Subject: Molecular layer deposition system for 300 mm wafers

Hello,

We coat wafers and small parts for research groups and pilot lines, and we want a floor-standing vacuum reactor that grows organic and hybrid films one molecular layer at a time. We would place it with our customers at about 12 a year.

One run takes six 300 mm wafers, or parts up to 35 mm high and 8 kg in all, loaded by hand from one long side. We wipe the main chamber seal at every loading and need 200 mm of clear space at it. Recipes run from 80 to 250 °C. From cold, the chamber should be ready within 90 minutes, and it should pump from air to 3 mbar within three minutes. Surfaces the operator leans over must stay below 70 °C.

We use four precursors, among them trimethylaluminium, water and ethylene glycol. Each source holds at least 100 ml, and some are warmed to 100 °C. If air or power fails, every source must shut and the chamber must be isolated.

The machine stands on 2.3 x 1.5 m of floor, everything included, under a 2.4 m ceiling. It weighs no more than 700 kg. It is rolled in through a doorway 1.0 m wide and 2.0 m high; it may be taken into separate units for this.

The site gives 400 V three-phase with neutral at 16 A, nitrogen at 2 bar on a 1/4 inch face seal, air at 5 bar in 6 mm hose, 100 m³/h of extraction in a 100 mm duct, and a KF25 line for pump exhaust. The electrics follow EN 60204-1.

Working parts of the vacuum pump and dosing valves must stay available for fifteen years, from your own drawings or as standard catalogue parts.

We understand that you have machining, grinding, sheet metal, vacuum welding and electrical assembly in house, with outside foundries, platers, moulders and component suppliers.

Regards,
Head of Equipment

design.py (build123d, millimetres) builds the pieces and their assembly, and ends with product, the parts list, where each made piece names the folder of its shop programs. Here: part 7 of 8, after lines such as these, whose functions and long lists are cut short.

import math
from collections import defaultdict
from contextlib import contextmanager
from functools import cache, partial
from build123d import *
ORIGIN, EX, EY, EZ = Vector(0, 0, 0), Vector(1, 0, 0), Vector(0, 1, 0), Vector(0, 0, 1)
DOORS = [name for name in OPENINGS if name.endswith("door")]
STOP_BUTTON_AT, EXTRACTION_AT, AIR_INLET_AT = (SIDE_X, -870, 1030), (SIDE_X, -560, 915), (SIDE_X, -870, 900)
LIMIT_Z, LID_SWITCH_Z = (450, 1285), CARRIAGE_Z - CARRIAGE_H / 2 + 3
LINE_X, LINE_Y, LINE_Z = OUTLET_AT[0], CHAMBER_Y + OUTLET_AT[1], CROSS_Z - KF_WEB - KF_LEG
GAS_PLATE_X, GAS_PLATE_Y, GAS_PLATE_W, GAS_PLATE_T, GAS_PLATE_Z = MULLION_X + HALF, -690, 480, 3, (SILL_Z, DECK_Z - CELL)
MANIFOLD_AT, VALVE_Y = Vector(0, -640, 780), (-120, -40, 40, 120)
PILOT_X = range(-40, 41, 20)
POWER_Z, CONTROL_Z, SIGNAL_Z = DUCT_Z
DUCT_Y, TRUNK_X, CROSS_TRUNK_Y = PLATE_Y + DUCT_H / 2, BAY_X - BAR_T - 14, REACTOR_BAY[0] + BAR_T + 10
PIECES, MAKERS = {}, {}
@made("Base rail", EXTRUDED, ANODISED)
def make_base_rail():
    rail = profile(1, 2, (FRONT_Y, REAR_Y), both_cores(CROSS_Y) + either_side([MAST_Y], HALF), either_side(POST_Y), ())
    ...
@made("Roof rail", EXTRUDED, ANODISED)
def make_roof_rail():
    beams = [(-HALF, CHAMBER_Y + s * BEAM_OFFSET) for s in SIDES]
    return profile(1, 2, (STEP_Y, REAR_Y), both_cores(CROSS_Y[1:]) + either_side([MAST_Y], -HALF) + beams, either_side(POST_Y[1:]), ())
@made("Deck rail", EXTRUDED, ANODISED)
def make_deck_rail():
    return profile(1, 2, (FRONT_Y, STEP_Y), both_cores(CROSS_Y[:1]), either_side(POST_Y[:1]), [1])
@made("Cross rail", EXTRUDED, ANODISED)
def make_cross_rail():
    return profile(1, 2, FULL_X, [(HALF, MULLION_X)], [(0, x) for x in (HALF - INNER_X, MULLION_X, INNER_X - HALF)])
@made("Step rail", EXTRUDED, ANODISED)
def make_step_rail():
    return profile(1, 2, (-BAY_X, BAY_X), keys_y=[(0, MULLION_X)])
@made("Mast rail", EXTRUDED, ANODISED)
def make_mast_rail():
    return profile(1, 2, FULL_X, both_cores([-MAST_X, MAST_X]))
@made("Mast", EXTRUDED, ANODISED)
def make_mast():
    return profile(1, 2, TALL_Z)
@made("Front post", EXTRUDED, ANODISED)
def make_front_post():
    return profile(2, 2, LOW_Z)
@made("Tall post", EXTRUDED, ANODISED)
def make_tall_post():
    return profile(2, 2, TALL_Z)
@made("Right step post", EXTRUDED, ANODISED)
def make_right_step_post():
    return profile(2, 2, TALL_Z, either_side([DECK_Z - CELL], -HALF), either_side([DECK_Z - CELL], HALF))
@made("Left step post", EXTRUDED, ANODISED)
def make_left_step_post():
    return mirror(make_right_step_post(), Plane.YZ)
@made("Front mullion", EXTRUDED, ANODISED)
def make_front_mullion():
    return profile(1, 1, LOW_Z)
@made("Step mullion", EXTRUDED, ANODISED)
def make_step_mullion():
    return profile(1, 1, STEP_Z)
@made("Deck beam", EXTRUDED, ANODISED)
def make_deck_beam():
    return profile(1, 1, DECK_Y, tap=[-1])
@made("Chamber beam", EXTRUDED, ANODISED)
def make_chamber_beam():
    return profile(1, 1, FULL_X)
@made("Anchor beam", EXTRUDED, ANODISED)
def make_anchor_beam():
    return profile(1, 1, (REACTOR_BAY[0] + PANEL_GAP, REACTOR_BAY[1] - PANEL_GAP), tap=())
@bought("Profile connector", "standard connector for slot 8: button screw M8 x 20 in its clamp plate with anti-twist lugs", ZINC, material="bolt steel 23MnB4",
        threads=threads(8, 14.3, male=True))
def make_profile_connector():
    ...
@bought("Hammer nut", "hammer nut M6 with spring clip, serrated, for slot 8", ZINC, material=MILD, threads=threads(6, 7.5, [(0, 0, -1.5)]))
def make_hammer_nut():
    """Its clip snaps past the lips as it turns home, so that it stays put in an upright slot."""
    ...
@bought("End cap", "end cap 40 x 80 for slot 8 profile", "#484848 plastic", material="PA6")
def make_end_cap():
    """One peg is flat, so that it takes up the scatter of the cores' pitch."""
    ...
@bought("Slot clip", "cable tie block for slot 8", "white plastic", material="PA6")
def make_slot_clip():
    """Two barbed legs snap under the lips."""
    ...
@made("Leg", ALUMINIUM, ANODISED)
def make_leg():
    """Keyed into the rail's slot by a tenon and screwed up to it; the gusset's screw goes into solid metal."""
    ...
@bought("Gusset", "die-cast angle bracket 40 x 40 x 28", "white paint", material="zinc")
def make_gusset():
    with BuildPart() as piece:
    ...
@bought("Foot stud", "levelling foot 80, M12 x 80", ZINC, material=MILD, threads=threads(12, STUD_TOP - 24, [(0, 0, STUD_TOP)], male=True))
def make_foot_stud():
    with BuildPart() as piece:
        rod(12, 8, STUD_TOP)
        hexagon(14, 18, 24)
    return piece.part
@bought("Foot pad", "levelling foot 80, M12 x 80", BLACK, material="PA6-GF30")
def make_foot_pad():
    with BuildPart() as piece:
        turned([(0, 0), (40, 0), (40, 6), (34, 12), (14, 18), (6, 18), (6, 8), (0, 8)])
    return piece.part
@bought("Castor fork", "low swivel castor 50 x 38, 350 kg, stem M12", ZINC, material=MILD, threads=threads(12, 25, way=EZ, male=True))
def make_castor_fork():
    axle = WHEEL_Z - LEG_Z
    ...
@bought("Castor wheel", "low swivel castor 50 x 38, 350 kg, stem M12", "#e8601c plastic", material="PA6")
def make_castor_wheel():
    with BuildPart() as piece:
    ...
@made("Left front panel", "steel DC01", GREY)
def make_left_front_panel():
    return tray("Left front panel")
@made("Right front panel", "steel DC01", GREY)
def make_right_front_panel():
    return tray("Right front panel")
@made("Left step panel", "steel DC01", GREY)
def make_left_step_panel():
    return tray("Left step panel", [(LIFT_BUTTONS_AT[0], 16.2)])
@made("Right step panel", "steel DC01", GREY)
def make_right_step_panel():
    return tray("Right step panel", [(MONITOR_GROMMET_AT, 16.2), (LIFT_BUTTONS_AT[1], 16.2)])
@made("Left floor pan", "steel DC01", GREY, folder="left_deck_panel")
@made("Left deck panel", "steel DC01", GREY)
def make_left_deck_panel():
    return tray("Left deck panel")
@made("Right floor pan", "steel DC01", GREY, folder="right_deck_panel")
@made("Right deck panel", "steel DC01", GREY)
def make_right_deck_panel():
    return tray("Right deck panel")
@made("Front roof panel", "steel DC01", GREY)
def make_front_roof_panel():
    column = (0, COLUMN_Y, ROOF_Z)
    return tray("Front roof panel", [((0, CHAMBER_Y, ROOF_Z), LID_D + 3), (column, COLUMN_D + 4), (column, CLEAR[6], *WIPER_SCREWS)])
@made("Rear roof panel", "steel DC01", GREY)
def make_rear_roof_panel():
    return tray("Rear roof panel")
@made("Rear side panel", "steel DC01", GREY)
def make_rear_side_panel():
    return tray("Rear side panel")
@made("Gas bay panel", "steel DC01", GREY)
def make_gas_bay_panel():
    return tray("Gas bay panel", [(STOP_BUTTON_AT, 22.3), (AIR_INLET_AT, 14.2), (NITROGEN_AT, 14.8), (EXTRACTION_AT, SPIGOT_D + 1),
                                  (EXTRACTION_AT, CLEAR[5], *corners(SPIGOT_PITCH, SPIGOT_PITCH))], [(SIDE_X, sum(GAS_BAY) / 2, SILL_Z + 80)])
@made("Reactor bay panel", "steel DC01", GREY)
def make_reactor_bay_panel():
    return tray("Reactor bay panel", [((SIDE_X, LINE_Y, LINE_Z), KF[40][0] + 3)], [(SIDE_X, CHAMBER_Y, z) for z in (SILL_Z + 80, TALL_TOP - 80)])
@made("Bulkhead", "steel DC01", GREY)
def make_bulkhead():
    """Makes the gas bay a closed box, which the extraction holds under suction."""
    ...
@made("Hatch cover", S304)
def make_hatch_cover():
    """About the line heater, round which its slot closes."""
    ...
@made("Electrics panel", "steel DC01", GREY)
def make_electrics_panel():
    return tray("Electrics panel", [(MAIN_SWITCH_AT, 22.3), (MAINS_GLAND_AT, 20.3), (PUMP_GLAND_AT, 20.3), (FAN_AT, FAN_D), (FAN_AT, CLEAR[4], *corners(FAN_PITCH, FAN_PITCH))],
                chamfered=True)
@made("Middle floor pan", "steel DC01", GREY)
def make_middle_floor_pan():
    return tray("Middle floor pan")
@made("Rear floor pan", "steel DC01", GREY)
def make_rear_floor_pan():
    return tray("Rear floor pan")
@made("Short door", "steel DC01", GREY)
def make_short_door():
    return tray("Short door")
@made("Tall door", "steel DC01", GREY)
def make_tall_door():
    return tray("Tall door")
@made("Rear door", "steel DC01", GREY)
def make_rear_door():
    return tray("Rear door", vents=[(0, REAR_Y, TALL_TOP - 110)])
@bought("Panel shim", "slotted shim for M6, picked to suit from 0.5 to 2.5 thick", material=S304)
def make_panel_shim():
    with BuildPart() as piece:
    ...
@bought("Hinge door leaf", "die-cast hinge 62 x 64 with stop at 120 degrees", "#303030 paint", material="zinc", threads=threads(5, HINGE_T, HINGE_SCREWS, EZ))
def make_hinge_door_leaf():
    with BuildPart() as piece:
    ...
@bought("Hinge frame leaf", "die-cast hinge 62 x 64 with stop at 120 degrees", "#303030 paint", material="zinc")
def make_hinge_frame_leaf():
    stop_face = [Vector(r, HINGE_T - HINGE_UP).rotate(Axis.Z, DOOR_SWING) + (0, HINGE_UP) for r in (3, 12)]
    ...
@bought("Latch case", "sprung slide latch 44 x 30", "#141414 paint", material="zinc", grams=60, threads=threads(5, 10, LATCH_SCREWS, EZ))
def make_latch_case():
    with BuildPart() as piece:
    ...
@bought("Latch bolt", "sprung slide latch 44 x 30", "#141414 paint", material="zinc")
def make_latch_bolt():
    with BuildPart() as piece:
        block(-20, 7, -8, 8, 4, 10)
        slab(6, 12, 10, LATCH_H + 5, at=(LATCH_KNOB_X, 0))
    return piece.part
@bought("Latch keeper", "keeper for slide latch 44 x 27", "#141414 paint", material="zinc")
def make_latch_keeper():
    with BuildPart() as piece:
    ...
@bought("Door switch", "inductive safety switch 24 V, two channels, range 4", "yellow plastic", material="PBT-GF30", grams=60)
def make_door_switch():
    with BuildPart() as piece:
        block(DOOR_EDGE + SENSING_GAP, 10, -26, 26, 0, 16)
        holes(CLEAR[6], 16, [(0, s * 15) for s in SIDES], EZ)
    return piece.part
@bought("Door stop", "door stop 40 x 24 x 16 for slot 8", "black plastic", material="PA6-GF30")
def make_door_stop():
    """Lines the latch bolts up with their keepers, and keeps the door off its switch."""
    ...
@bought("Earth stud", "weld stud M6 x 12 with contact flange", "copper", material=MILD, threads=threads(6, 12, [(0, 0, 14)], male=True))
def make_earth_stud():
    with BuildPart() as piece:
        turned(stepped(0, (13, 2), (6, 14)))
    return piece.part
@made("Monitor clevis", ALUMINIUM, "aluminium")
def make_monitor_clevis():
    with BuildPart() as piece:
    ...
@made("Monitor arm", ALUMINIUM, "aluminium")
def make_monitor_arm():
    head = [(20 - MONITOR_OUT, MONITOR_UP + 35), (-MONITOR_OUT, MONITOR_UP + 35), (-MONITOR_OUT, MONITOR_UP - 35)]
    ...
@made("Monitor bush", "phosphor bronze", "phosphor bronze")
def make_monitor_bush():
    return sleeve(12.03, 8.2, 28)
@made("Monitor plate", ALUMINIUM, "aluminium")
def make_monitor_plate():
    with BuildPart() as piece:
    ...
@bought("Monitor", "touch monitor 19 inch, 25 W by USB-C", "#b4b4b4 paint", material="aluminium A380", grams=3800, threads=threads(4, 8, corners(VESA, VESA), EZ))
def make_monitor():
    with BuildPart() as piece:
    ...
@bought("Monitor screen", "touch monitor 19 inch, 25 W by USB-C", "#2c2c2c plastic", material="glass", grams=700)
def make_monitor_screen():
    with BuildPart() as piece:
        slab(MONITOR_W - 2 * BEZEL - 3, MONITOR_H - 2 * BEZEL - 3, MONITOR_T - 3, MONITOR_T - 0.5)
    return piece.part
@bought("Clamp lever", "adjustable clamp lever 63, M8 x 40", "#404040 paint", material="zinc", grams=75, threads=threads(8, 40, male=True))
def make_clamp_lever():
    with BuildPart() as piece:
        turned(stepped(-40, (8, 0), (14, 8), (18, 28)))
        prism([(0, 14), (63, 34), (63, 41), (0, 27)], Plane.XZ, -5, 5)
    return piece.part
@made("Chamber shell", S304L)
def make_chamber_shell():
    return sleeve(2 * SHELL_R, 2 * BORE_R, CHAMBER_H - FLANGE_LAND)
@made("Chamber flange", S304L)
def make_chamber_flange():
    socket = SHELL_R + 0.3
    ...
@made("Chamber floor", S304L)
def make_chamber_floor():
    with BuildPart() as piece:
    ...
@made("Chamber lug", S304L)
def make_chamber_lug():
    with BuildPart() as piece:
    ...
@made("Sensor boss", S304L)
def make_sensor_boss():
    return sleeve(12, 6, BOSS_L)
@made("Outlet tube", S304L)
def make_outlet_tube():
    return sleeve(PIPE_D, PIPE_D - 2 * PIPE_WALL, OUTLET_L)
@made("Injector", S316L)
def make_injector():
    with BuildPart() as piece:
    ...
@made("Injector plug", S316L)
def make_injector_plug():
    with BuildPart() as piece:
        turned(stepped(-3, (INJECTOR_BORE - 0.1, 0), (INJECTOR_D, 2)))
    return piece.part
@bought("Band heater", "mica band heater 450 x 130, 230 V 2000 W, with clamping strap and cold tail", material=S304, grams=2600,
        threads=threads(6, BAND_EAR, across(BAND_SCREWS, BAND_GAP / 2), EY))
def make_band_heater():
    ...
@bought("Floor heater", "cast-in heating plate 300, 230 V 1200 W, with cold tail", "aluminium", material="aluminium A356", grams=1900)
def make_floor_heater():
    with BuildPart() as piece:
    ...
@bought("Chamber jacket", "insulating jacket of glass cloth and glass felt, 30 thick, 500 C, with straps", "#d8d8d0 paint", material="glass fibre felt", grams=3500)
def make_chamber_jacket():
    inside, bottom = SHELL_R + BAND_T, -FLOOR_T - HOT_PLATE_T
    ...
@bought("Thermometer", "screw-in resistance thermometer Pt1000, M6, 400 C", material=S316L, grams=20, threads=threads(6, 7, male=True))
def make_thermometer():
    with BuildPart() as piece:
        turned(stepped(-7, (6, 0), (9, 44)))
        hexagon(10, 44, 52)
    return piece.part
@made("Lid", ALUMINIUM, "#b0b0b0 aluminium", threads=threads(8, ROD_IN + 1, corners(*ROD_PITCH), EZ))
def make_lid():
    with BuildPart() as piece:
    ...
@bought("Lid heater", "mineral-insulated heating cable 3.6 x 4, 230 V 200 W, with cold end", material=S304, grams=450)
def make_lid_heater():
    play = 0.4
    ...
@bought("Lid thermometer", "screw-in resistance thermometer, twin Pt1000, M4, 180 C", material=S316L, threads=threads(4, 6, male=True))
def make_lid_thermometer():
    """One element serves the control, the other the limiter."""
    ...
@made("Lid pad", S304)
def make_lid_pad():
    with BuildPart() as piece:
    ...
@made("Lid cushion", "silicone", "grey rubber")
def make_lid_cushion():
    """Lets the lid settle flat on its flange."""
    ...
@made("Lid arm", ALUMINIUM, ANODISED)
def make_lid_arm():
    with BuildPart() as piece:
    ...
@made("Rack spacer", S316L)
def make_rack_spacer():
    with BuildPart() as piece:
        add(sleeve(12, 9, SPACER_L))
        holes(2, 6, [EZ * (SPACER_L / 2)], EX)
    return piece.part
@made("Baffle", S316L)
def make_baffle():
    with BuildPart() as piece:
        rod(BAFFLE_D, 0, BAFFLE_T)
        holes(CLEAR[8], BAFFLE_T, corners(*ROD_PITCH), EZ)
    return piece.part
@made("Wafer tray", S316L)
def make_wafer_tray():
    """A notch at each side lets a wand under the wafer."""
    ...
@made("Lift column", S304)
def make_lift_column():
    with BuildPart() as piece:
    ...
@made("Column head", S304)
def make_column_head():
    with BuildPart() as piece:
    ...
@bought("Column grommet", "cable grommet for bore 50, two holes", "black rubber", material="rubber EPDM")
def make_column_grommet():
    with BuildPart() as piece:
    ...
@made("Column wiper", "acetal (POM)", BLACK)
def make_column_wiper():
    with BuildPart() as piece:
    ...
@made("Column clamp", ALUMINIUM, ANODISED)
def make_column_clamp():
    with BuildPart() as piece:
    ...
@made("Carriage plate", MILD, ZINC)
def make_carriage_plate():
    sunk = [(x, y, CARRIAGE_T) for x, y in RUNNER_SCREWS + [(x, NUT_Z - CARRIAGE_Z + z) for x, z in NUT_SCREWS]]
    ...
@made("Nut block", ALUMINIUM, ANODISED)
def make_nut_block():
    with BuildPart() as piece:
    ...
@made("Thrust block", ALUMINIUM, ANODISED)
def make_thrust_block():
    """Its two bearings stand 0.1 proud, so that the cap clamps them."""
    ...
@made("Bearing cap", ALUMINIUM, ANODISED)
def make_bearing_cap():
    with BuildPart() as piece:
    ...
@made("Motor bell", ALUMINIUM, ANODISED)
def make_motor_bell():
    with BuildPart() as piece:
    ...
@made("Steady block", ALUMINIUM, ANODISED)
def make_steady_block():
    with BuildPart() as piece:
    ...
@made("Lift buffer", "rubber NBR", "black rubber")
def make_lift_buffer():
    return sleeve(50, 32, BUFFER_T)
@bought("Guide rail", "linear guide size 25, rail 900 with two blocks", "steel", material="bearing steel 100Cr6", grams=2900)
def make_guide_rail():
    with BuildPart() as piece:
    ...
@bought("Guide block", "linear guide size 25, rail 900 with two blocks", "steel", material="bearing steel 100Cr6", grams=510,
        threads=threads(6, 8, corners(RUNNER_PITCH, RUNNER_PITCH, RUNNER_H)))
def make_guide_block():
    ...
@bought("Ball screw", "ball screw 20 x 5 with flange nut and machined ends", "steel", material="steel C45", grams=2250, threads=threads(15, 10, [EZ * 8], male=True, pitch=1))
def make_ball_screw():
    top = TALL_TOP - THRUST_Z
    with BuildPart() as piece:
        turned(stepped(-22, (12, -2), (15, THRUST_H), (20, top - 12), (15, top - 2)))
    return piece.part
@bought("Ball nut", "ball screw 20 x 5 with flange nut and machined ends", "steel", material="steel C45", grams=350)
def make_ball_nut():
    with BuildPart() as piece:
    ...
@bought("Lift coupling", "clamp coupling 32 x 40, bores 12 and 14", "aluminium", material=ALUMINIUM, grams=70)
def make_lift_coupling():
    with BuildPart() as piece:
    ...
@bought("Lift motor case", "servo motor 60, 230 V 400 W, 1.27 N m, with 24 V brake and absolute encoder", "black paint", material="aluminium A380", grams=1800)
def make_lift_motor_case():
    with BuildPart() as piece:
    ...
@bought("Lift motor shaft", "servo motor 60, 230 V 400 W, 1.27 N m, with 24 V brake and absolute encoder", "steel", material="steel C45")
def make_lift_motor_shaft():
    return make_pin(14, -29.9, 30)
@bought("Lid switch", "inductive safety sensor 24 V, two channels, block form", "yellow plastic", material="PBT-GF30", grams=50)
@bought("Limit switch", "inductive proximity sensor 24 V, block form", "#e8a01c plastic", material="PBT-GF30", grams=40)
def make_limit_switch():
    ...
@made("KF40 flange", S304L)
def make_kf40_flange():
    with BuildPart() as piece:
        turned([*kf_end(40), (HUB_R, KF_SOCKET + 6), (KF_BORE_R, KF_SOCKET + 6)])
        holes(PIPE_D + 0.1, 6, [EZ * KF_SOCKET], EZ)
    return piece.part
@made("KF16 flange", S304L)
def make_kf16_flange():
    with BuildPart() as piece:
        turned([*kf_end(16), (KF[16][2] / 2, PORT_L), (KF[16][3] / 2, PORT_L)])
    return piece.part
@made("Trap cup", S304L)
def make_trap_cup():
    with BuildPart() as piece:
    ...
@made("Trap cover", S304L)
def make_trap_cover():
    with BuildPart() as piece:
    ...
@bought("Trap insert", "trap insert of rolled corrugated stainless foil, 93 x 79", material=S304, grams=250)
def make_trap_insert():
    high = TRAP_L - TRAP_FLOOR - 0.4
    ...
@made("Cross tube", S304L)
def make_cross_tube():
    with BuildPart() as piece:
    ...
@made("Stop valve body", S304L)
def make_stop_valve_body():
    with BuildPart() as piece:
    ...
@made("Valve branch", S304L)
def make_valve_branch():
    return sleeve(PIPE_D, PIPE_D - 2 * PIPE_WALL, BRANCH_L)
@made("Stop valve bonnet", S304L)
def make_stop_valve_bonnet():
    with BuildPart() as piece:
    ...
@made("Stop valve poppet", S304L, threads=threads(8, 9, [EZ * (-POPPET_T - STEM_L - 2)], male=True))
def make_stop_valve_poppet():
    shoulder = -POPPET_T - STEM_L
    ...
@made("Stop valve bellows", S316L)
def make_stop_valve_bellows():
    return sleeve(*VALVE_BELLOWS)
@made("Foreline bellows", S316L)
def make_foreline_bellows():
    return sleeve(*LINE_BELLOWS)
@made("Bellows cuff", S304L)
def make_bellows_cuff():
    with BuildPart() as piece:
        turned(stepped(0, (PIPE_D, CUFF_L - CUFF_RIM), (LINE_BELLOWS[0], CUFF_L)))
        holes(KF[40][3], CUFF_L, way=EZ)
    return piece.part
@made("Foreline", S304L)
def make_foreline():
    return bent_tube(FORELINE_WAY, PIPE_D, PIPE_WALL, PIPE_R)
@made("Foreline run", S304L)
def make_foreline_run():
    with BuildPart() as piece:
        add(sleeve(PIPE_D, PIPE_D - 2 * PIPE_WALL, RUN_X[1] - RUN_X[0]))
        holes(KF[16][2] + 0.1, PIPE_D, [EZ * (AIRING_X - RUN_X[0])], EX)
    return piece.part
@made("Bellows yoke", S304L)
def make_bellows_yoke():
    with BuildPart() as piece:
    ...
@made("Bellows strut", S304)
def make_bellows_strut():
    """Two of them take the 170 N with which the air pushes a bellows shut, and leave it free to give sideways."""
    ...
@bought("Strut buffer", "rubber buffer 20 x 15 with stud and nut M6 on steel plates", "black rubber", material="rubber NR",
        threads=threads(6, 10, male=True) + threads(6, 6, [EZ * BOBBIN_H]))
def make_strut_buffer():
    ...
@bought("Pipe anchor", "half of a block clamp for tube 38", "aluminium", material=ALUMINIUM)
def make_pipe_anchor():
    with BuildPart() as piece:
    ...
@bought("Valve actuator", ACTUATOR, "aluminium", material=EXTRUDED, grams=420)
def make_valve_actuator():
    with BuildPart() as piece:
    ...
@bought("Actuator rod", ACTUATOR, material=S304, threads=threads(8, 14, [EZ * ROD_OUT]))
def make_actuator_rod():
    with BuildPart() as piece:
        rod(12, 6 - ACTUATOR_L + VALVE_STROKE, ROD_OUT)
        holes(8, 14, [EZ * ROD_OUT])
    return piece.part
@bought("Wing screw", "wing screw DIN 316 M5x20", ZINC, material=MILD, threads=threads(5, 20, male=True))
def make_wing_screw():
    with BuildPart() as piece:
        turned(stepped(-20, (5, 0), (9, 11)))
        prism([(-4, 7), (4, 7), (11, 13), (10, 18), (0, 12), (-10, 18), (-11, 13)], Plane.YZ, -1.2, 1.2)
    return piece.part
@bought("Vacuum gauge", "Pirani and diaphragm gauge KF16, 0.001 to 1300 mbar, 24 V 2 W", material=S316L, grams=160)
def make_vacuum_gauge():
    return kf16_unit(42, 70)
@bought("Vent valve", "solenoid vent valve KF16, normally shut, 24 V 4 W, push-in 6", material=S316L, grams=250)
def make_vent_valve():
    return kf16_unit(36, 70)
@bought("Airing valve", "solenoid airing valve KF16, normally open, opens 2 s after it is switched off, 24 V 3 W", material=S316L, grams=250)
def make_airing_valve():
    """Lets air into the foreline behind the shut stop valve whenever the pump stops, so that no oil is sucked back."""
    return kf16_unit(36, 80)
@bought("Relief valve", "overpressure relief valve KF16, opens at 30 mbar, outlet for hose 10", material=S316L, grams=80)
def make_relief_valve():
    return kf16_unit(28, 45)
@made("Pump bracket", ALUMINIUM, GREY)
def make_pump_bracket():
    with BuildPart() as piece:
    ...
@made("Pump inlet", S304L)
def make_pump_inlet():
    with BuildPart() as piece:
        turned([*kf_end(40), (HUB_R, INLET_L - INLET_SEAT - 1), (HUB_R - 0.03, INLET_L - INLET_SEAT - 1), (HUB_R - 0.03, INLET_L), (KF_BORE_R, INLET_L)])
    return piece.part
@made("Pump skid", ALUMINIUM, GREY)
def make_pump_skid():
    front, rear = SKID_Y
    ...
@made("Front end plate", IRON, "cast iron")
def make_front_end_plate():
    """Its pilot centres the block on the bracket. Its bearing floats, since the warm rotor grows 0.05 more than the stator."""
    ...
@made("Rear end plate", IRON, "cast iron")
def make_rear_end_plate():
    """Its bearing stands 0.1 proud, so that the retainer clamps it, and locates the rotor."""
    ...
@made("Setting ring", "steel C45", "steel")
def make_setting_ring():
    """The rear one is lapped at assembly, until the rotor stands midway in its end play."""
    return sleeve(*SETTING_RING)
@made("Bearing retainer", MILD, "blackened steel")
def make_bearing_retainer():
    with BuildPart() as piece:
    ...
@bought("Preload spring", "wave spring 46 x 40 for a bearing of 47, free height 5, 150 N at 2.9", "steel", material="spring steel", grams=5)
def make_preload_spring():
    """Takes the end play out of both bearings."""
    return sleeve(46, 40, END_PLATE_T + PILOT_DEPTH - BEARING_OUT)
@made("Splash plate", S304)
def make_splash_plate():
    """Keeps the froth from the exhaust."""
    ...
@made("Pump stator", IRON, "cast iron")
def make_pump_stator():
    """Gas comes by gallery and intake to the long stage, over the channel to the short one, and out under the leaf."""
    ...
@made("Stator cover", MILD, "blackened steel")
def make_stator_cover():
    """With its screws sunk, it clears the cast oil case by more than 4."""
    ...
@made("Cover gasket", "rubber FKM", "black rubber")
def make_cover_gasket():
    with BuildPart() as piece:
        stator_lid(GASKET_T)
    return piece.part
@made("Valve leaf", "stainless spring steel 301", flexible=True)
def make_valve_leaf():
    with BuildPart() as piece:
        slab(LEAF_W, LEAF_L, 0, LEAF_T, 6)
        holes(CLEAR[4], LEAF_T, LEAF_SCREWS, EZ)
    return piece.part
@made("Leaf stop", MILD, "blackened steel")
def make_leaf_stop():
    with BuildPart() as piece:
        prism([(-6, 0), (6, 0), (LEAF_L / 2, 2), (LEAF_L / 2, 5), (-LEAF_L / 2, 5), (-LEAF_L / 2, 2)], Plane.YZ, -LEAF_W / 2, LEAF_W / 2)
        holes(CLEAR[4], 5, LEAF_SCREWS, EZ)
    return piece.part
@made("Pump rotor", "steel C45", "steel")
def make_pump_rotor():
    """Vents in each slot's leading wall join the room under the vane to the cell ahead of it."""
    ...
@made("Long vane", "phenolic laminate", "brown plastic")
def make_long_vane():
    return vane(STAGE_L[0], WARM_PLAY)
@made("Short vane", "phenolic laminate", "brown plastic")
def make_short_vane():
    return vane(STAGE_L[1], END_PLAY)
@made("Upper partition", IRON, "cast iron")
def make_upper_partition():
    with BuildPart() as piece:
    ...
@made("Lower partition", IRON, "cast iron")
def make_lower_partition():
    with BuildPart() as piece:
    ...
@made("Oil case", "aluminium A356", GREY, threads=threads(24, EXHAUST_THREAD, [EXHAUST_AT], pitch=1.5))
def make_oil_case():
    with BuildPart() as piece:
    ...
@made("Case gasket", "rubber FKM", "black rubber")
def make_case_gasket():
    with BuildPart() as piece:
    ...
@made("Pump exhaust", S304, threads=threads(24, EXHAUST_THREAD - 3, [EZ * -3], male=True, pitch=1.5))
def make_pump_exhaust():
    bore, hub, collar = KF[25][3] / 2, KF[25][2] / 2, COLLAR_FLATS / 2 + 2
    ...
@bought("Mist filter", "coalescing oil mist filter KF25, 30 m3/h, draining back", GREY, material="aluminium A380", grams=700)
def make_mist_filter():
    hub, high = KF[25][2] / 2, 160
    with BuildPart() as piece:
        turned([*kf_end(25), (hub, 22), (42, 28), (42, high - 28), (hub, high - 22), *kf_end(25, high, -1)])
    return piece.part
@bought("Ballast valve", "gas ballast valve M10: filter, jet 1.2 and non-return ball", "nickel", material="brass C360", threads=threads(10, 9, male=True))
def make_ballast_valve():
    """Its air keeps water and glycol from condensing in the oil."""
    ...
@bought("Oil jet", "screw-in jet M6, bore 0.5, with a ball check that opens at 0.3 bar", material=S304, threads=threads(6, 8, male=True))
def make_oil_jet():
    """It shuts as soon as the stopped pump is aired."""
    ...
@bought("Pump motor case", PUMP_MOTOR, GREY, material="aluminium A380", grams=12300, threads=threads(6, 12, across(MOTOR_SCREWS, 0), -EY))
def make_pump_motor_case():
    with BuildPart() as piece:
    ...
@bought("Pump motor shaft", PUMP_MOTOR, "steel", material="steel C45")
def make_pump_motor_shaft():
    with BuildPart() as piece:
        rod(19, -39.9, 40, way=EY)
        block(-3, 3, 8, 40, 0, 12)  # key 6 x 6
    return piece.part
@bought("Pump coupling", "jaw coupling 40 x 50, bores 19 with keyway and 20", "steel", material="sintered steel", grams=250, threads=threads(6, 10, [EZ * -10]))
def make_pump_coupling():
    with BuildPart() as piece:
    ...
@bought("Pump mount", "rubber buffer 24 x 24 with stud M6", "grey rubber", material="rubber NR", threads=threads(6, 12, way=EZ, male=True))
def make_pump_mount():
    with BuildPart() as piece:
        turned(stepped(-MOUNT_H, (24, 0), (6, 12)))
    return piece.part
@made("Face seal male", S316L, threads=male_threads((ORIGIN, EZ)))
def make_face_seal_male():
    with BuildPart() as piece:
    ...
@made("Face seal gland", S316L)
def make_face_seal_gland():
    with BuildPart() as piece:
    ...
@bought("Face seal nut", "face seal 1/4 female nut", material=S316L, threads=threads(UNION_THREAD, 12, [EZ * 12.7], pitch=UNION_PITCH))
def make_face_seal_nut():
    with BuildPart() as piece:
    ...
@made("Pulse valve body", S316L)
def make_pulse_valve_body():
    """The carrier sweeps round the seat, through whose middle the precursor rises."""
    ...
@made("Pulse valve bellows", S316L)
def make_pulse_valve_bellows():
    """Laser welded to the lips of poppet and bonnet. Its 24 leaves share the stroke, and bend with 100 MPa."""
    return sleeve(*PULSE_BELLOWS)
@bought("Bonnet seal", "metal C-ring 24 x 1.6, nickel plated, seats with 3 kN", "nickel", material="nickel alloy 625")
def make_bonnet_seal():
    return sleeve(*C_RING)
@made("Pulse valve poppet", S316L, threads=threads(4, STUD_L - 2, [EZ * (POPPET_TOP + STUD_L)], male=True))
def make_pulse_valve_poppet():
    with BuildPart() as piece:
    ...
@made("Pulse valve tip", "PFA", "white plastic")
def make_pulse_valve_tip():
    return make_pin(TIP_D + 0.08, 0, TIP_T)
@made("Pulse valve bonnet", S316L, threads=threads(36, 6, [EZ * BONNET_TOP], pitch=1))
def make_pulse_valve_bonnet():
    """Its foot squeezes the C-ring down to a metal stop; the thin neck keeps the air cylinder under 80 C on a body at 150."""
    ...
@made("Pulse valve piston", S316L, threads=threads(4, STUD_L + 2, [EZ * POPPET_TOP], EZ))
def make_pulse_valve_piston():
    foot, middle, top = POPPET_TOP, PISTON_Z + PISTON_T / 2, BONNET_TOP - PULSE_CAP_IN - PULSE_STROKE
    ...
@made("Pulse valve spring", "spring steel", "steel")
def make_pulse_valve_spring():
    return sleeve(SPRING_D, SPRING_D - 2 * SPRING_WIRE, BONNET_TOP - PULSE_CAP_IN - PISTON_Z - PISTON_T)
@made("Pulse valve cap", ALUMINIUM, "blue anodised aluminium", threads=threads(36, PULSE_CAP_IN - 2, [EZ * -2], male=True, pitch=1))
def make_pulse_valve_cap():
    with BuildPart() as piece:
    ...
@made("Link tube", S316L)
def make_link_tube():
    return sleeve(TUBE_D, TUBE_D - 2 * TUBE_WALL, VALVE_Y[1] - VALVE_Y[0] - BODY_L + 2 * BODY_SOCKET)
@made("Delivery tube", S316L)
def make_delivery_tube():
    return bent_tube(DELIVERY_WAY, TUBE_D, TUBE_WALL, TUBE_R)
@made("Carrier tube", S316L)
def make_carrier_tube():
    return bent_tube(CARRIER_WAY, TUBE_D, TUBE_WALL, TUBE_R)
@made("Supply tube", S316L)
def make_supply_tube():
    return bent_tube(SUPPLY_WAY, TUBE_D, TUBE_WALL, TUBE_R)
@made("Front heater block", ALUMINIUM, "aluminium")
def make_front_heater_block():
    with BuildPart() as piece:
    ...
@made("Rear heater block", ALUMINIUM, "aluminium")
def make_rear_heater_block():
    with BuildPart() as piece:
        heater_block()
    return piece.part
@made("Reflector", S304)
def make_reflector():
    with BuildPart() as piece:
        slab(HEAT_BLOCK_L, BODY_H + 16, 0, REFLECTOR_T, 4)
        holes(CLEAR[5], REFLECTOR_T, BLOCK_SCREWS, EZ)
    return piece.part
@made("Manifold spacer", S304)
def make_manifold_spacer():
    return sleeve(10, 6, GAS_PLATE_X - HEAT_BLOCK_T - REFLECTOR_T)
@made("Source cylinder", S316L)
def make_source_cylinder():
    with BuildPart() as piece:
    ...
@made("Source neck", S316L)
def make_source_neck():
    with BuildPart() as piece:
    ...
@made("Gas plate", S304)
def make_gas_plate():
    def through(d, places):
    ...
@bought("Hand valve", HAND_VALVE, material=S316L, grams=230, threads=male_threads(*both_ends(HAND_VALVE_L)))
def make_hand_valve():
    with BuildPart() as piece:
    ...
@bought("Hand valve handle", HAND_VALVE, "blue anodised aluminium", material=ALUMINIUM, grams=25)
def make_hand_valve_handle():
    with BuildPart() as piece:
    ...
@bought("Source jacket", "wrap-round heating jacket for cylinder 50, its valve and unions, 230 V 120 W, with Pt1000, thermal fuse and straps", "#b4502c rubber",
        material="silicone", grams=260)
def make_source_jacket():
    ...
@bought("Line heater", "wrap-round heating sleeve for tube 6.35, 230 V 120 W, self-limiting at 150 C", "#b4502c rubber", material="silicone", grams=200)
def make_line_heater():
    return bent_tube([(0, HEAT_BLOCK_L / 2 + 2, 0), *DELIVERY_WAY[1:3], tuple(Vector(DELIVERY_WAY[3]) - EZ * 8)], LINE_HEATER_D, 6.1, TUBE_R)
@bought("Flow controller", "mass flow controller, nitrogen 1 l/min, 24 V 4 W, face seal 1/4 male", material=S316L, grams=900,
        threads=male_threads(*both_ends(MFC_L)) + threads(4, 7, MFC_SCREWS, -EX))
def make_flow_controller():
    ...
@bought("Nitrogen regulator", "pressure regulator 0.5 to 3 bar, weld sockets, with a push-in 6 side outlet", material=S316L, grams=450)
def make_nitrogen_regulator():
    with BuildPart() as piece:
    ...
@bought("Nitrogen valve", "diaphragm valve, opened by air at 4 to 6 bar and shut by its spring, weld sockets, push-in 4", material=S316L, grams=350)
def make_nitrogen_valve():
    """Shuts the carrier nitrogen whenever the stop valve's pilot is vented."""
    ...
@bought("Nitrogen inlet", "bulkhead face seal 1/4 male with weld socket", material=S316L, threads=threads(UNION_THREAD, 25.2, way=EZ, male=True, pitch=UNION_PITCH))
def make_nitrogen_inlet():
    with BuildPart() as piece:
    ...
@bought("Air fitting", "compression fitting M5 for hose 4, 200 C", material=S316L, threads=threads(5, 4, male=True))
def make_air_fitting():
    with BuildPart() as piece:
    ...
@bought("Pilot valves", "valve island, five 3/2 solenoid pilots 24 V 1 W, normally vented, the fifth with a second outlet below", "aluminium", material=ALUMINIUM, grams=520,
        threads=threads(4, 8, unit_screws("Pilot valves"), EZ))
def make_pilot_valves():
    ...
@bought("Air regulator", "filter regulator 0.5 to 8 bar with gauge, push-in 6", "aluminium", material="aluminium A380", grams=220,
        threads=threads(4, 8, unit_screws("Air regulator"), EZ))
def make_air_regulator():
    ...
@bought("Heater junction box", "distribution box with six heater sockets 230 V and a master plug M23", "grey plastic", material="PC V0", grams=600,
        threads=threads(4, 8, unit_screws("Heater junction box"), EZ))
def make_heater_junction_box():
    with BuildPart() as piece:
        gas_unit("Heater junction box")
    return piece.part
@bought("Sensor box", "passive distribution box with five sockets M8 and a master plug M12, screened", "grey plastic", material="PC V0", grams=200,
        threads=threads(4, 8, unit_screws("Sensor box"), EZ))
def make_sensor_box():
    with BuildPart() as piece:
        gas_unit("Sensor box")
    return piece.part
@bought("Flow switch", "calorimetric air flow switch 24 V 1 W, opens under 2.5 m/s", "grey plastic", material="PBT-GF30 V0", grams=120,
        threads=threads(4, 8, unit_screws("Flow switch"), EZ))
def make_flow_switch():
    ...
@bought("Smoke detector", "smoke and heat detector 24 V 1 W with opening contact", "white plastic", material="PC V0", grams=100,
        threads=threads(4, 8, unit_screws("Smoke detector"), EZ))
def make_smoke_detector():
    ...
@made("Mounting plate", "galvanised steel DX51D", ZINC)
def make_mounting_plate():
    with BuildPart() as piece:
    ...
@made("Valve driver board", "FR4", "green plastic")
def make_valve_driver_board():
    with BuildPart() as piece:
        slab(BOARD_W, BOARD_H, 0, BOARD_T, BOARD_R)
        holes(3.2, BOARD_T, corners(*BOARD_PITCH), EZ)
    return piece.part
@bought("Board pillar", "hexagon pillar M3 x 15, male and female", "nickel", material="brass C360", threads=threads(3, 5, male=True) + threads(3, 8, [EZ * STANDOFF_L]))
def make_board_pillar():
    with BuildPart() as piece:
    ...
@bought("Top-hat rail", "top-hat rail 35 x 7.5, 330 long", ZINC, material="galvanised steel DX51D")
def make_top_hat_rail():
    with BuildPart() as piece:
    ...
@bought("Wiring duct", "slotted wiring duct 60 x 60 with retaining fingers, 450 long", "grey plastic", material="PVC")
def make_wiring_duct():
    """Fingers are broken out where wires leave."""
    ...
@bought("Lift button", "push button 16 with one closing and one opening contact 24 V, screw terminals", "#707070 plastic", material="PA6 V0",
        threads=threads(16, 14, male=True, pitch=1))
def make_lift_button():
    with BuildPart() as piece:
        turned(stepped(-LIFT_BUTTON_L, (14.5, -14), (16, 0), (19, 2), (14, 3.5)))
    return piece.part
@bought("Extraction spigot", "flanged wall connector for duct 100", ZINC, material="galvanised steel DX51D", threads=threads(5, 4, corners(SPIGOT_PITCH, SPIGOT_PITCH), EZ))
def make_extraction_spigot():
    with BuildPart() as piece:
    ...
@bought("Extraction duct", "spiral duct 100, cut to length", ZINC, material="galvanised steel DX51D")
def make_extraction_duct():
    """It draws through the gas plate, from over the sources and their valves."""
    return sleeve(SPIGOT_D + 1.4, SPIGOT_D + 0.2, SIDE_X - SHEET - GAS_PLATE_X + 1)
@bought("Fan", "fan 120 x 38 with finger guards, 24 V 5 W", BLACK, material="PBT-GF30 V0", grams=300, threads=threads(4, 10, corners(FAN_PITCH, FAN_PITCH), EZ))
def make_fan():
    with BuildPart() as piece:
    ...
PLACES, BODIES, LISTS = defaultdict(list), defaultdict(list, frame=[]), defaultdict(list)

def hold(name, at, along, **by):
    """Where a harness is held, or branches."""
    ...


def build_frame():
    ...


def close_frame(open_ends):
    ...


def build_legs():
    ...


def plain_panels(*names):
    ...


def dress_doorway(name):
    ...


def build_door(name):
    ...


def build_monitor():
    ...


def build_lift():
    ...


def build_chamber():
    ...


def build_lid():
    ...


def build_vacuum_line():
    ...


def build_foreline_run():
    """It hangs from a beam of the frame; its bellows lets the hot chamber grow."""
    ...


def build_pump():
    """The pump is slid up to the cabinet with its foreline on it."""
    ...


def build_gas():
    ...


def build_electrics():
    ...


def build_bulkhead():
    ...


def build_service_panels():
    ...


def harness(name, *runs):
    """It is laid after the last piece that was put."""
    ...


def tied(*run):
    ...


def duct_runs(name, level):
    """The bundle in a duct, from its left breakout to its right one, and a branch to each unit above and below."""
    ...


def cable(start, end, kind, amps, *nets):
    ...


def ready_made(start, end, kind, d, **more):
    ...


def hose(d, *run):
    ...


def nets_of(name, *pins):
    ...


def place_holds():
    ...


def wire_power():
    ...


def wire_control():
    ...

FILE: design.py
def wire_signals():
    hold("valve breakout", (LINE_X - 70, -100, 380), EY)
    hold("floor breakout", (20, 0, 660), EZ)
    hold("gas breakout", (190, -490, 1010), EY)
    with harness("Signals", *duct_runs("signal", 2),
                 ["signal left", 315, (-245, DUCT_Y, SIGNAL_Z), (-275, 570, 410), (-190, 506, LID_SWITCH_Z), "lid switch"],
                 ["signal right", 355, (235, DUCT_Y, SIGNAL_Z), (275, 590, 425), (230, 555, 440), (130, 560, 480), "low mast clip", 603, "high mast clip", 205, (160, 520, 1250), "upper limit"],
                 ["low mast clip", 260, (135, 540, 590), (165, 510, 490), "lower limit"],
                 tied("signal right", 325, (230, DUCT_Y, SIGNAL_Z), (TRUNK_X, 540, SIGNAL_Z), "rear tie", 482, "front tie", 275, (270, -260, 375), "right tie", 362, "left tie", 250, (-245, -250, 365), "valve breakout"),
                 ["rear tie", 700, (285, 290, 470), (290, 320, 620), (325, 330, 900), "sensor tie"],
                 ["sensor tie", 430, (335, 180, 1000), (335, 110, 1200), "wall sensor"], ["sensor tie", 385, (325, 195, 1000), (325, 170, 1200), "limiter sensor"],
                 ["front tie", 515, (270, -190, 450), (160, -110, 550), (40, -20, 600), "floor breakout"], ["floor breakout", 225, (55, 45, 760), "floor sensor"],
                 ["floor breakout", 245, (-55, 45, 760), "floor limiter sensor"],
                 ["valve breakout", 255, (-200, 60, 345), "stop valve reed"], ["valve breakout", 485, (-250, 150, 450), "gauge"], ["valve breakout", 285, (-220, -30, 480), "vent coil"],
                 ["left tie", 420, (-290, -300, 440), "tall door switch"],
                 ["right tie", 265, (70, -295, 410), (45, -340, 455), "lower gland", 420, "plate tie"], ["plate tie", 340, (0, -850, 455), (-140, -870, 520), "flow controller"],
                 ["plate tie", 510, (0, -850, 440), (-300, -900, 500), "short door switch"],
                 ["right tie", 240, (110, -290, 320), (115, -330, 265), "sensor gland", 195, (125, -520, 245), "sensor box"],
                 tied("front tie", 335, (285, -290, 430), "low post clip", 302, "high post clip", 270, (270, -315, 950), (205, -340, 1005), "upper gland", 88, "gas breakout"),
                 ["gas breakout", 190, (120, -630, 1010), "pilot coils"], ["gas breakout", 240, (165, -600, 990), (110, -650, 920), "flow switch"],
                 ["gas breakout", 155, (160, -545, 1050), "smoke detector"], ["gas breakout", 475, (250, -840, 1030), "stop button"],
                 ["high post clip", 385, (280, -330, 1080), "right step clip", 202, "step clip"], ["high post clip", 465, (285, -320, 1100), (288, -315, 1240), "right button"],
                 ["step clip", 330, (-258, -310, 1230), "left button"],
                 ["step clip", 335, (-90, -330, 1185), (-30, -320, 1215), (80, -335, 1212), "monitor bushing", 178, "monitor"]):
        cable("J3", "pilot coils", "0.25", 0.2, "24V_COIL", *[f"PILOT{number}" for number in range(1, 6)])
        cable("J4", "vent coil", "0.25", 0.2, "24V_COIL", "VENT_COIL")
        for start, end in (("limiter in", "limiter sensor"), ("limiter in", "floor limiter sensor"), ("temperatures", "wall sensor"), ("temperatures", "floor sensor")):
            cable(start, end, "0.25 screened PTFE", 0.01, *nets_of(end, "A", "B"))
        cable("temperatures", "sensor box", "0.25 screened", 0.01, *[net for number in range(1, 6) for net in nets_of(f"zone {number}", "A", "B")])
        for guard in ("short door", "tall door", "lid"):
            cable("safety in", f"{guard} switch", "0.25", 0.05, "24V_B", "GND", *nets_of(guard, 1, 2))
        cable("safety in", "stop button", "0.25", 0.05, *nets_of("stop", 11, 12, 21, 22))
        for end in ("left button", "right button"):
            cable("safety hands", end, "0.25", 0.05, *nets_of(end, 13, 14, 21, 22))
        for end in ("flow switch", "smoke detector"):
            cable("safety hands", end, "0.25", 0.05, "24V_B", "GND", *nets_of(end, "ok"))
        for end in ("gauge", "flow controller"):
            cable("inputs", end, "0.25 screened", 0.2, "24V_A", "GND", *nets_of(end, "A", "B"))
        for end in ("lower limit", "upper limit"):
            cable("inputs", end, "0.25", 0.05, "24V_A", "GND", *nets_of(end, "on"))
        cable("inputs", "stop valve reed", "0.25", 0.05, "24V_A", "STOP_VALVE_REED_ON")
        ready_made("display port", "monitor", "USB cable", 4.5, amps=1.25)


def wire_cabinet():
    wire_power()
    wire_control()
    wire_signals()
    hose(6, "air inlet", 490, (GAS_PLATE_X, *AIR_INLET_AT[1:]), (25, -890, 960), "regulator in")
    hose(6, "regulator out", 100, "pilot air")
    for number, (y, offset) in enumerate(zip(VALVE_Y, PILOT_X), 1):
        hose(4, f"pilot {number}", 260, (-70, MANIFOLD_AT.Y + (y + offset) / 2, 915), f"pulse valve {number}")
    hose(4, "pilot 5", 715, (-80, -540, 940), (-170, -470, 520), "air hose gland", 490, "stop valve air")
    hose(4, "pilot 5 branch", 455, (40, -650, 958), (38, -760, 940), (-25, -860, 860), "nitrogen valve")
    hose(6, "vent supply", 505, (-60, -790, 490), "vent hose gland", 405, "vent gas")
    hose(10, "relief outlet", 485, "relief union")


def build():
    open_ends = build_frame()
    plain_panels("Left floor pan", "Right floor pan", "Middle floor pan", "Rear floor pan")
    build_legs()
    close_frame(open_ends)
    build_lift()
    build_chamber()
    build_vacuum_line()
    build_foreline_run()
    build_bulkhead()
    build_gas()
    build_lid()
    build_electrics()
    place_holds()
    plain_panels("Reactor bay panel", "Right front panel", "Right deck panel", "Left deck panel", "Left front panel", "Rear roof panel")
    build_service_panels()
    plain_panels("Rear side panel")
    build_pump()
    build_monitor()
    for name in DOORS:
        dress_doorway(name)
    wire_cabinet()
    for name in DOORS:
        build_door(name)


def copies(name):
    return [place * MAKERS[name]() for place in PLACES[name]]


def all_of(*names):
    return [f"{name}-{k + 1}" for name in names for k in range(len(PLACES[name]))]


if __name__ == "__main__":
    build()
    assembly = Compound(children=[
        *copies("Base rail"),  # Base rail
        *copies("Roof rail"),  # Roof rail
        *copies("Deck rail"),  # Deck rail
        *copies("Cross rail"),  # Cross rail
        *copies("Step rail"),  # Step rail
        *copies("Mast rail"),  # Mast rail
        *copies("Mast"),  # Mast
        *copies("Front post"),  # Front post
        *copies("Tall post"),  # Tall post
        *copies("Right step post"),  # Right step post
        *copies("Left step post"),  # Left step post
        *copies("Front mullion"),  # Front mullion
        *copies("Step mullion"),  # Step mullion
        *copies("Deck beam"),  # Deck beam
        *copies("Chamber beam"),  # Chamber beam
        *copies("Anchor beam"),  # Anchor beam
        *copies("Profile connector"),  # Profile connector
        *copies("Hammer nut"),  # Hammer nut
        *copies("End cap"),  # End cap
        *copies("Slot clip"),  # Slot clip
        *copies("Leg"),  # Leg
        *copies("Gusset"),  # Gusset
        *copies("Foot stud"),  # Foot stud
        *copies("Foot pad"),  # Foot pad
        *copies("Castor fork"),  # Castor fork
        *copies("Castor wheel"),  # Castor wheel
        *copies("Left front panel"),  # Left front panel
        *copies("Right front panel"),  # Right front panel
        *copies("Left step panel"),  # Left step panel
        *copies("Right step panel"),  # Right step panel
        *copies("Left deck panel"),  # Left deck panel
        *copies("Left floor pan"),  # Left floor pan
        *copies("Right deck panel"),  # Right deck panel
        *copies("Right floor pan"),  # Right floor pan
        *copies("Front roof panel"),  # Front roof panel
        *copies("Rear roof panel"),  # Rear roof panel
        *copies("Rear side panel"),  # Rear side panel
        *copies("Gas bay panel"),  # Gas bay panel
        *copies("Reactor bay panel"),  # Reactor bay panel
        *copies("Bulkhead"),  # Bulkhead
        *copies("Hatch cover"),  # Hatch cover
        *copies("Electrics panel"),  # Electrics panel
        *copies("Middle floor pan"),  # Middle floor pan
        *copies("Rear floor pan"),  # Rear floor pan
        *copies("Short door"),  # Short door
        *copies("Tall door"),  # Tall door
        *copies("Rear door"),  # Rear door
        *copies("Panel shim"),  # Panel shim
        *copies("Hinge door leaf"),  # Hinge door leaf
        *copies("Hinge frame leaf"),  # Hinge frame leaf
        *copies("Latch case"),  # Latch case
        *copies("Latch bolt"),  # Latch bolt
        *copies("Latch keeper"),  # Latch keeper
        *copies("Door switch"),  # Door switch
        *copies("Door stop"),  # Door stop
        *copies("Earth stud"),  # Earth stud
        *copies("Monitor clevis"),  # Monitor clevis
        *copies("Monitor arm"),  # Monitor arm
        *copies("Monitor bush"),  # Monitor bush
        *copies("Monitor plate"),  # Monitor plate
        *copies("Monitor"),  # Monitor
        *copies("Monitor screen"),  # Monitor screen
        *copies("Clamp lever"),  # Clamp lever
        *copies("Chamber shell"),  # Chamber shell
        *copies("Chamber flange"),  # Chamber flange
        *copies("Chamber floor"),  # Chamber floor
        *copies("Chamber lug"),  # Chamber lug
        *copies("Sensor boss"),  # Sensor boss
        *copies("Outlet tube"),  # Outlet tube
        *copies("Injector"),  # Injector
        *copies("Injector plug"),  # Injector plug
        *copies("Band heater"),  # Band heater
        *copies("Floor heater"),  # Floor heater
        *copies("Chamber jacket"),  # Chamber jacket
        *copies("Thermometer"),  # Thermometer
        *copies("Lid"),  # Lid
        *copies("Lid heater"),  # Lid heater
        *copies("Lid thermometer"),  # Lid thermometer
        *copies("Lid pad"),  # Lid pad
        *copies("Lid cushion"),  # Lid cushion
        *copies("Lid arm"),  # Lid arm
        *copies("Rack spacer"),  # Rack spacer
        *copies("Baffle"),  # Baffle
        *copies("Wafer tray"),  # Wafer tray
        *copies("Lift column"),  # Lift column
        *copies("Column head"),  # Column head
        *copies("Column grommet"),  # Column grommet
        *copies("Column wiper"),  # Column wiper
        *copies("Column clamp"),  # Column clamp
        *copies("Carriage plate"),  # Carriage plate
        *copies("Nut block"),  # Nut block
        *copies("Thrust block"),  # Thrust block
        *copies("Bearing cap"),  # Bearing cap
        *copies("Motor bell"),  # Motor bell
        *copies("Steady block"),  # Steady block
        *copies("Lift buffer"),  # Lift buffer
        *copies("Guide rail"),  # Guide rail
        *copies("Guide block"),  # Guide block
        *copies("Ball screw"),  # Ball screw
        *copies("Ball nut"),  # Ball nut
        *copies("Lift coupling"),  # Lift coupling
        *copies("Lift motor case"),  # Lift motor case
        *copies("Lift motor shaft"),  # Lift motor shaft
        *copies("Limit switch"),  # Limit switch
        *copies("Lid switch"),  # Lid switch
        *copies("KF40 flange"),  # KF40 flange
        *copies("KF16 flange"),  # KF16 flange
        *copies("Trap cup"),  # Trap cup
        *copies("Trap cover"),  # Trap cover
        *copies("Trap insert"),  # Trap insert
        *copies("Cross tube"),  # Cross tube
        *copies("Stop valve body"),  # Stop valve body
        *copies("Valve branch"),  # Valve branch
        *copies("Stop valve bonnet"),  # Stop valve bonnet
        *copies("Stop valve poppet"),  # Stop valve poppet
        *copies("Stop valve bellows"),  # Stop valve bellows
        *copies("Foreline bellows"),  # Foreline bellows
        *copies("Bellows cuff"),  # Bellows cuff
        *copies("Foreline"),  # Foreline
        *copies("Foreline run"),  # Foreline run
        *copies("Bellows yoke"),  # Bellows yoke
        *copies("Bellows strut"),  # Bellows strut
        *copies("Strut buffer"),  # Strut buffer
        *copies("Pipe anchor"),  # Pipe anchor
        *copies("Valve actuator"),  # Valve actuator
        *copies("Actuator rod"),  # Actuator rod
        *copies("Wing screw"),  # Wing screw
        *copies("Vacuum gauge"),  # Vacuum gauge
        *copies("Vent valve"),  # Vent valve
        *copies("Airing valve"),  # Airing valve
        *copies("Relief valve"),  # Relief valve
        *copies("Pump bracket"),  # Pump bracket
        *copies("Pump inlet"),  # Pump inlet
        *copies("Pump skid"),  # Pump skid
        *copies("Front end plate"),  # Front end plate
        *copies("Rear end plate"),  # Rear end plate
        *copies("Setting ring"),  # Setting ring
        *copies("Bearing retainer"),  # Bearing retainer
        *copies("Preload spring"),  # Preload spring
        *copies("Splash plate"),  # Splash plate
        *copies("Pump stator"),  # Pump stator
        *copies("Stator cover"),  # Stator cover
        *copies("Cover gasket"),  # Cover gasket
        *copies("Valve leaf"),  # Valve leaf
        *copies("Leaf stop"),  # Leaf stop
        *copies("Pump rotor"),  # Pump rotor
        *copies("Long vane"),  # Long vane
        *copies("Short vane"),  # Short vane
        *copies("Upper partition"),  # Upper partition
        *copies("Lower partition"),  # Lower partition
        *copies("Oil case"),  # Oil case
        *copies("Case gasket"),  # Case gasket
        *copies("Pump exhaust"),  # Pump exhaust
        *copies("Mist filter"),  # Mist filter
        *copies("Ballast valve"),  # Ballast valve
        *copies("Oil jet"),  # Oil jet
        *copies("Pump motor case"),  # Pump motor case
        *copies("Pump motor shaft"),  # Pump motor shaft
        *copies("Pump coupling"),  # Pump coupling
        *copies("Pump mount"),  # Pump mount
        *copies("Face seal male"),  # Face seal male
        *copies("Face seal gland"),  # Face seal gland
        *copies("Face seal nut"),  # Face seal nut
        *copies("Pulse valve body"),  # Pulse valve body
        *copies("Pulse valve bellows"),  # Pulse valve bellows
        *copies("Bonnet seal"),  # Bonnet seal
        *copies("Pulse valve poppet"),  # Pulse valve poppet
        *copies("Pulse valve tip"),  # Pulse valve tip
        *copies("Pulse valve bonnet"),  # Pulse valve bonnet
        *copies("Pulse valve piston"),  # Pulse valve piston
        *copies("Pulse valve spring"),  # Pulse valve spring
        *copies("Pulse valve cap"),  # Pulse valve cap
        *copies("Link tube"),  # Link tube
        *copies("Delivery tube"),  # Delivery tube
        *copies("Carrier tube"),  # Carrier tube
        *copies("Supply tube"),  # Supply tube
        *copies("Front heater block"),  # Front heater block
        *copies("Rear heater block"),  # Rear heater block
        *copies("Reflector"),  # Reflector
        *copies("Manifold spacer"),  # Manifold spacer
        *copies("Source cylinder"),  # Source cylinder
        *copies("Source neck"),  # Source neck
        *copies("Gas plate"),  # Gas plate
        *copies("Hand valve"),  # Hand valve
        *copies("Hand valve handle"),  # Hand valve handle
        *copies("Source jacket"),  # Source jacket
        *copies("Line heater"),  # Line heater
        *copies("Flow controller"),  # Flow controller
        *copies("Nitrogen regulator"),  # Nitrogen regulator
        *copies("Nitrogen valve"),  # Nitrogen valve
        *copies("Nitrogen inlet"),  # Nitrogen inlet
        *copies("Air fitting"),  # Air fitting
        *copies("Pilot valves"),  # Pilot valves
        *copies("Air regulator"),  # Air regulator
        *copies("Heater junction box"),  # Heater junction box
        *copies("Sensor box"),  # Sensor box
        *copies("Flow switch"),  # Flow switch
        *copies("Smoke detector"),  # Smoke detector
        *copies("Mounting plate"),  # Mounting plate
        *copies("Valve driver board"),  # Valve driver board
        *copies("Board pillar"),  # Board pillar
        *copies("Top-hat rail"),  # Top-hat rail
        *copies("Wiring duct"),  # Wiring duct
        *copies("Lift button"),  # Lift button
        *copies("Extraction spigot"),  # Extraction spigot
        *copies("Extraction duct"),  # Extraction duct
        *copies("Fan"),  # Fan
        *copies("Button screw M6x16"),  # Button screw M6x16
        *copies("Button screw M6x12"),  # Button screw M6x12
        *copies("Large washer"),  # Large washer
        *copies("Thin nut M12"),  # Thin nut M12
        *copies("Cap screw M6x40"),  # Cap screw M6x40
        *copies("Cap screw M6x25"),  # Cap screw M6x25
        *copies("Bearing 6202 outer ring"),  # Bearing 6202 outer ring
        *copies("Bearing 6202 inner ring"),  # Bearing 6202 inner ring
        *copies("Cap screw M4x12"),  # Cap screw M4x12
        *copies("Lock nut"),  # Lock nut
        *copies("Cap screw M5x70"),  # Cap screw M5x70
        *copies("Cap screw M6x20"),  # Cap screw M6x20
        *copies("Cap screw M6x12"),  # Cap screw M6x12
        *copies("Cap screw M6x16"),  # Cap screw M6x16
        *copies("Cap screw M8x25"),  # Cap screw M8x25
        *copies("Button screw M6x25"),  # Button screw M6x25
        *copies("Cap screw M8x16"),  # Cap screw M8x16
        *copies("O-ring 460x7"),  # O-ring 460x7
        *copies("Toothed washer"),  # Toothed washer
        *copies("KF40 clamp half"),  # KF40 clamp half
        *copies("KF40 centring ring"),  # KF40 centring ring
        *copies("O-ring 42x5"),  # O-ring 42x5
        *copies("O-ring 97x2.5"),  # O-ring 97x2.5
        *copies("Cap screw M5x14"),  # Cap screw M5x14
        *copies("O-ring 39x2.5"),  # O-ring 39x2.5
        *copies("O-ring 64x2.5"),  # O-ring 64x2.5
        *copies("Cap screw M5x20"),  # Cap screw M5x20
        *copies("KF16 clamp half"),  # KF16 clamp half
        *copies("KF16 centring ring"),  # KF16 centring ring
        *copies("O-ring 18x5"),  # O-ring 18x5
        *copies("Button screw M6x10"),  # Button screw M6x10
        *copies("Cap screw M6x70"),  # Cap screw M6x70
        *copies("Heater gland"),  # Heater gland
        *copies("Lock nut M20"),  # Lock nut M20
        *copies("Sensor gland"),  # Sensor gland
        *copies("Upper gland"),  # Upper gland
        *copies("Lock nut M25"),  # Lock nut M25
        *copies("Lower gland"),  # Lower gland
        *copies("Air hose gland"),  # Air hose gland
        *copies("Lock nut M16"),  # Lock nut M16
        *copies("Vent hose gland"),  # Vent hose gland
        *copies("Relief union"),  # Relief union
        *copies("Face seal gasket"),  # Face seal gasket
        *copies("O-ring 5x2"),  # O-ring 5x2
        *copies("O-ring 29x2"),  # O-ring 29x2
        *copies("Cartridge heater"),  # Cartridge heater
        *copies("Set screw M4x12"),  # Set screw M4x12
        *copies("Cap screw M5x100"),  # Cap screw M5x100
        *copies("Thin nut M5"),  # Thin nut M5
        *copies("Button screw M4x8"),  # Button screw M4x8
        *copies("Button screw M5x10"),  # Button screw M5x10
        *copies("Cap screw M8x55"),  # Cap screw M8x55
        *copies("Heater washer"),  # Heater washer
        *copies("Cap screw M4x8"),  # Cap screw M4x8
        *copies("Countersunk screw M6x20"),  # Countersunk screw M6x20
        *copies("Rack rod"),  # Rack rod
        *copies("Nut M8"),  # Nut M8
        *copies("Cap screw M8x40"),  # Cap screw M8x40
        *copies("Cap screw M10x40"),  # Cap screw M10x40
        *copies("Lacing bar 760"),  # Lacing bar 760
        *copies("Lacing bar 660"),  # Lacing bar 660
        *copies("Button screw M4x4"),  # Button screw M4x4
        *copies("Button screw M4x6"),  # Button screw M4x6
        *copies("Breakers"),  # Breakers
        *copies("Earth terminals"),  # Earth terminals
        *copies("Power supply"),  # Power supply
        *copies("Heater contactor"),  # Heater contactor
        *copies("Heater relays"),  # Heater relays
        *copies("Servo drive"),  # Servo drive
        *copies("Pump starter"),  # Pump starter
        *copies("Temperature limiter"),  # Temperature limiter
        *copies("Safety relay"),  # Safety relay
        *copies("Controller"),  # Controller
        *copies("Cap screw M3x8"),  # Cap screw M3x8
        *copies("Monitor bushing"),  # Monitor bushing
        *copies("Stop button"),  # Stop button
        *copies("Stop button block"),  # Stop button block
        *copies("Air inlet"),  # Air inlet
        *copies("Lock nut M14"),  # Lock nut M14
        *copies("Button screw M5x8"),  # Button screw M5x8
        *copies("Bulkhead nut"),  # Bulkhead nut
        *copies("Nut M6"),  # Nut M6
        *copies("Main switch"),  # Main switch
        *copies("Main switch block"),  # Main switch block
        *copies("Mains gland"),  # Mains gland
        *copies("Pump gland"),  # Pump gland
        *copies("Button screw M4x12"),  # Button screw M4x12
        *copies("Lip seal"),  # Lip seal
        *copies("O-ring 21x2.5"),  # O-ring 21x2.5
        *copies("O-ring 6x2.5"),  # O-ring 6x2.5
        *copies("Cap screw M6x80"),  # Cap screw M6x80
        *copies("Dowel 4x16"),  # Dowel 4x16
        *copies("Dowel 6x20"),  # Dowel 6x20
        *copies("Bearing 6204 outer ring"),  # Bearing 6204 outer ring
        *copies("Bearing 6204 inner ring"),  # Bearing 6204 inner ring
        *copies("Rotor washer"),  # Rotor washer
        *copies("Cap screw M8x20"),  # Cap screw M8x20
        *copies("Countersunk screw M5x12"),  # Countersunk screw M5x12
        *copies("Cap screw M8x180"),  # Cap screw M8x180
        *copies("Set screw M6x10"),  # Set screw M6x10
        *copies("KF25 clamp half"),  # KF25 clamp half
        *copies("KF25 centring ring"),  # KF25 centring ring
        *copies("O-ring 27x5"),  # O-ring 27x5
        *copies("Oil plug"),  # Oil plug
        *copies("Oil sight glass"),  # Oil sight glass
        *copies("Cap screw M8x35"),  # Cap screw M8x35
        *copies("Button screw M6x20"),  # Button screw M6x20
        *copies("Countersunk screw M5x16"),  # Countersunk screw M5x16
        *copies("Washer M8"),  # Washer M8
        *copies("Short door seal"),  # Short door seal
        *copies("Countersunk screw M6x16"),  # Countersunk screw M6x16
        *copies("Tall door seal"),  # Tall door seal
        *copies("Rear door seal"),  # Rear door seal
    ])
    IN_VACUUM = all_of("Chamber shell", "Chamber flange", "Chamber floor", "Lid", "Baffle", "Wafer tray", "Injector", "Outlet tube", "Trap cup", "Trap cover", "Cross tube",
                       "Stop valve body", "Stop valve bonnet", "Stop valve poppet", "Foreline run", "Foreline")
    product = {
        "name": "Molecular layer deposition system",
        "yearly": 12,
        "pieces": PIECES,
        "bodies": BODIES,
        **{key: LISTS[key] for key in ("joins", "joints", "stops", "couples", "followers", "springs", "drives", "order")},
        # 400 V 3N, 16 A, from the mains gland over the main switch and the residual-current breaker to:
        # 3 x C13, heater contactor, ten relays: bands 2 x 8.7 A, floor 5.2 A, lid 0.9 A, and by the heater box four jackets, manifold and line, 3.7 A together;
        # 3 x C6, pump starter: pump motor 1.9 A;
        # C6: servo drive (lift motor 2.8 A, its brake and encoder) and the 24 V 5 A supply, whose outputs feed
        # A controller, monitor, gauge, flow controller, limits and reed; B safety relay, door and lid switches, flow switch, smoke detector and, over the starter's
        # auxiliary contact, the airing valve; C limiter, relays and fan; D servo drive and brake. Each Pt1000 has a screened pair to controller or limiter.
        # The stop button, an open door or smoke takes away 24V_GUARDED, and with it heaters and pump. Controller and limiter each can drop the heater contactor.
        # 24V_SAFE, without which springs shut all valves, also needs the lid down, the extraction drawing and the pump running.
        # The lift has torque only while the doors are shut, the stop button is out, and both lift buttons, pressed within 0.5 s, are held.
        # The controller keeps it locked until wall and floor read below 70 C and the rack has had its further wait, and stops it at 450 for loading.
        # Air at 5 bar goes over the regulator and five pilots to the pulse valves and, from the fifth, to stop valve and nitrogen valve;
        # nitrogen goes to the vent valve, and over flow controller and nitrogen valve to the manifold.
        # The relief valve blows into the extracted gas bay.
        "harnesses": LISTS["harnesses"],
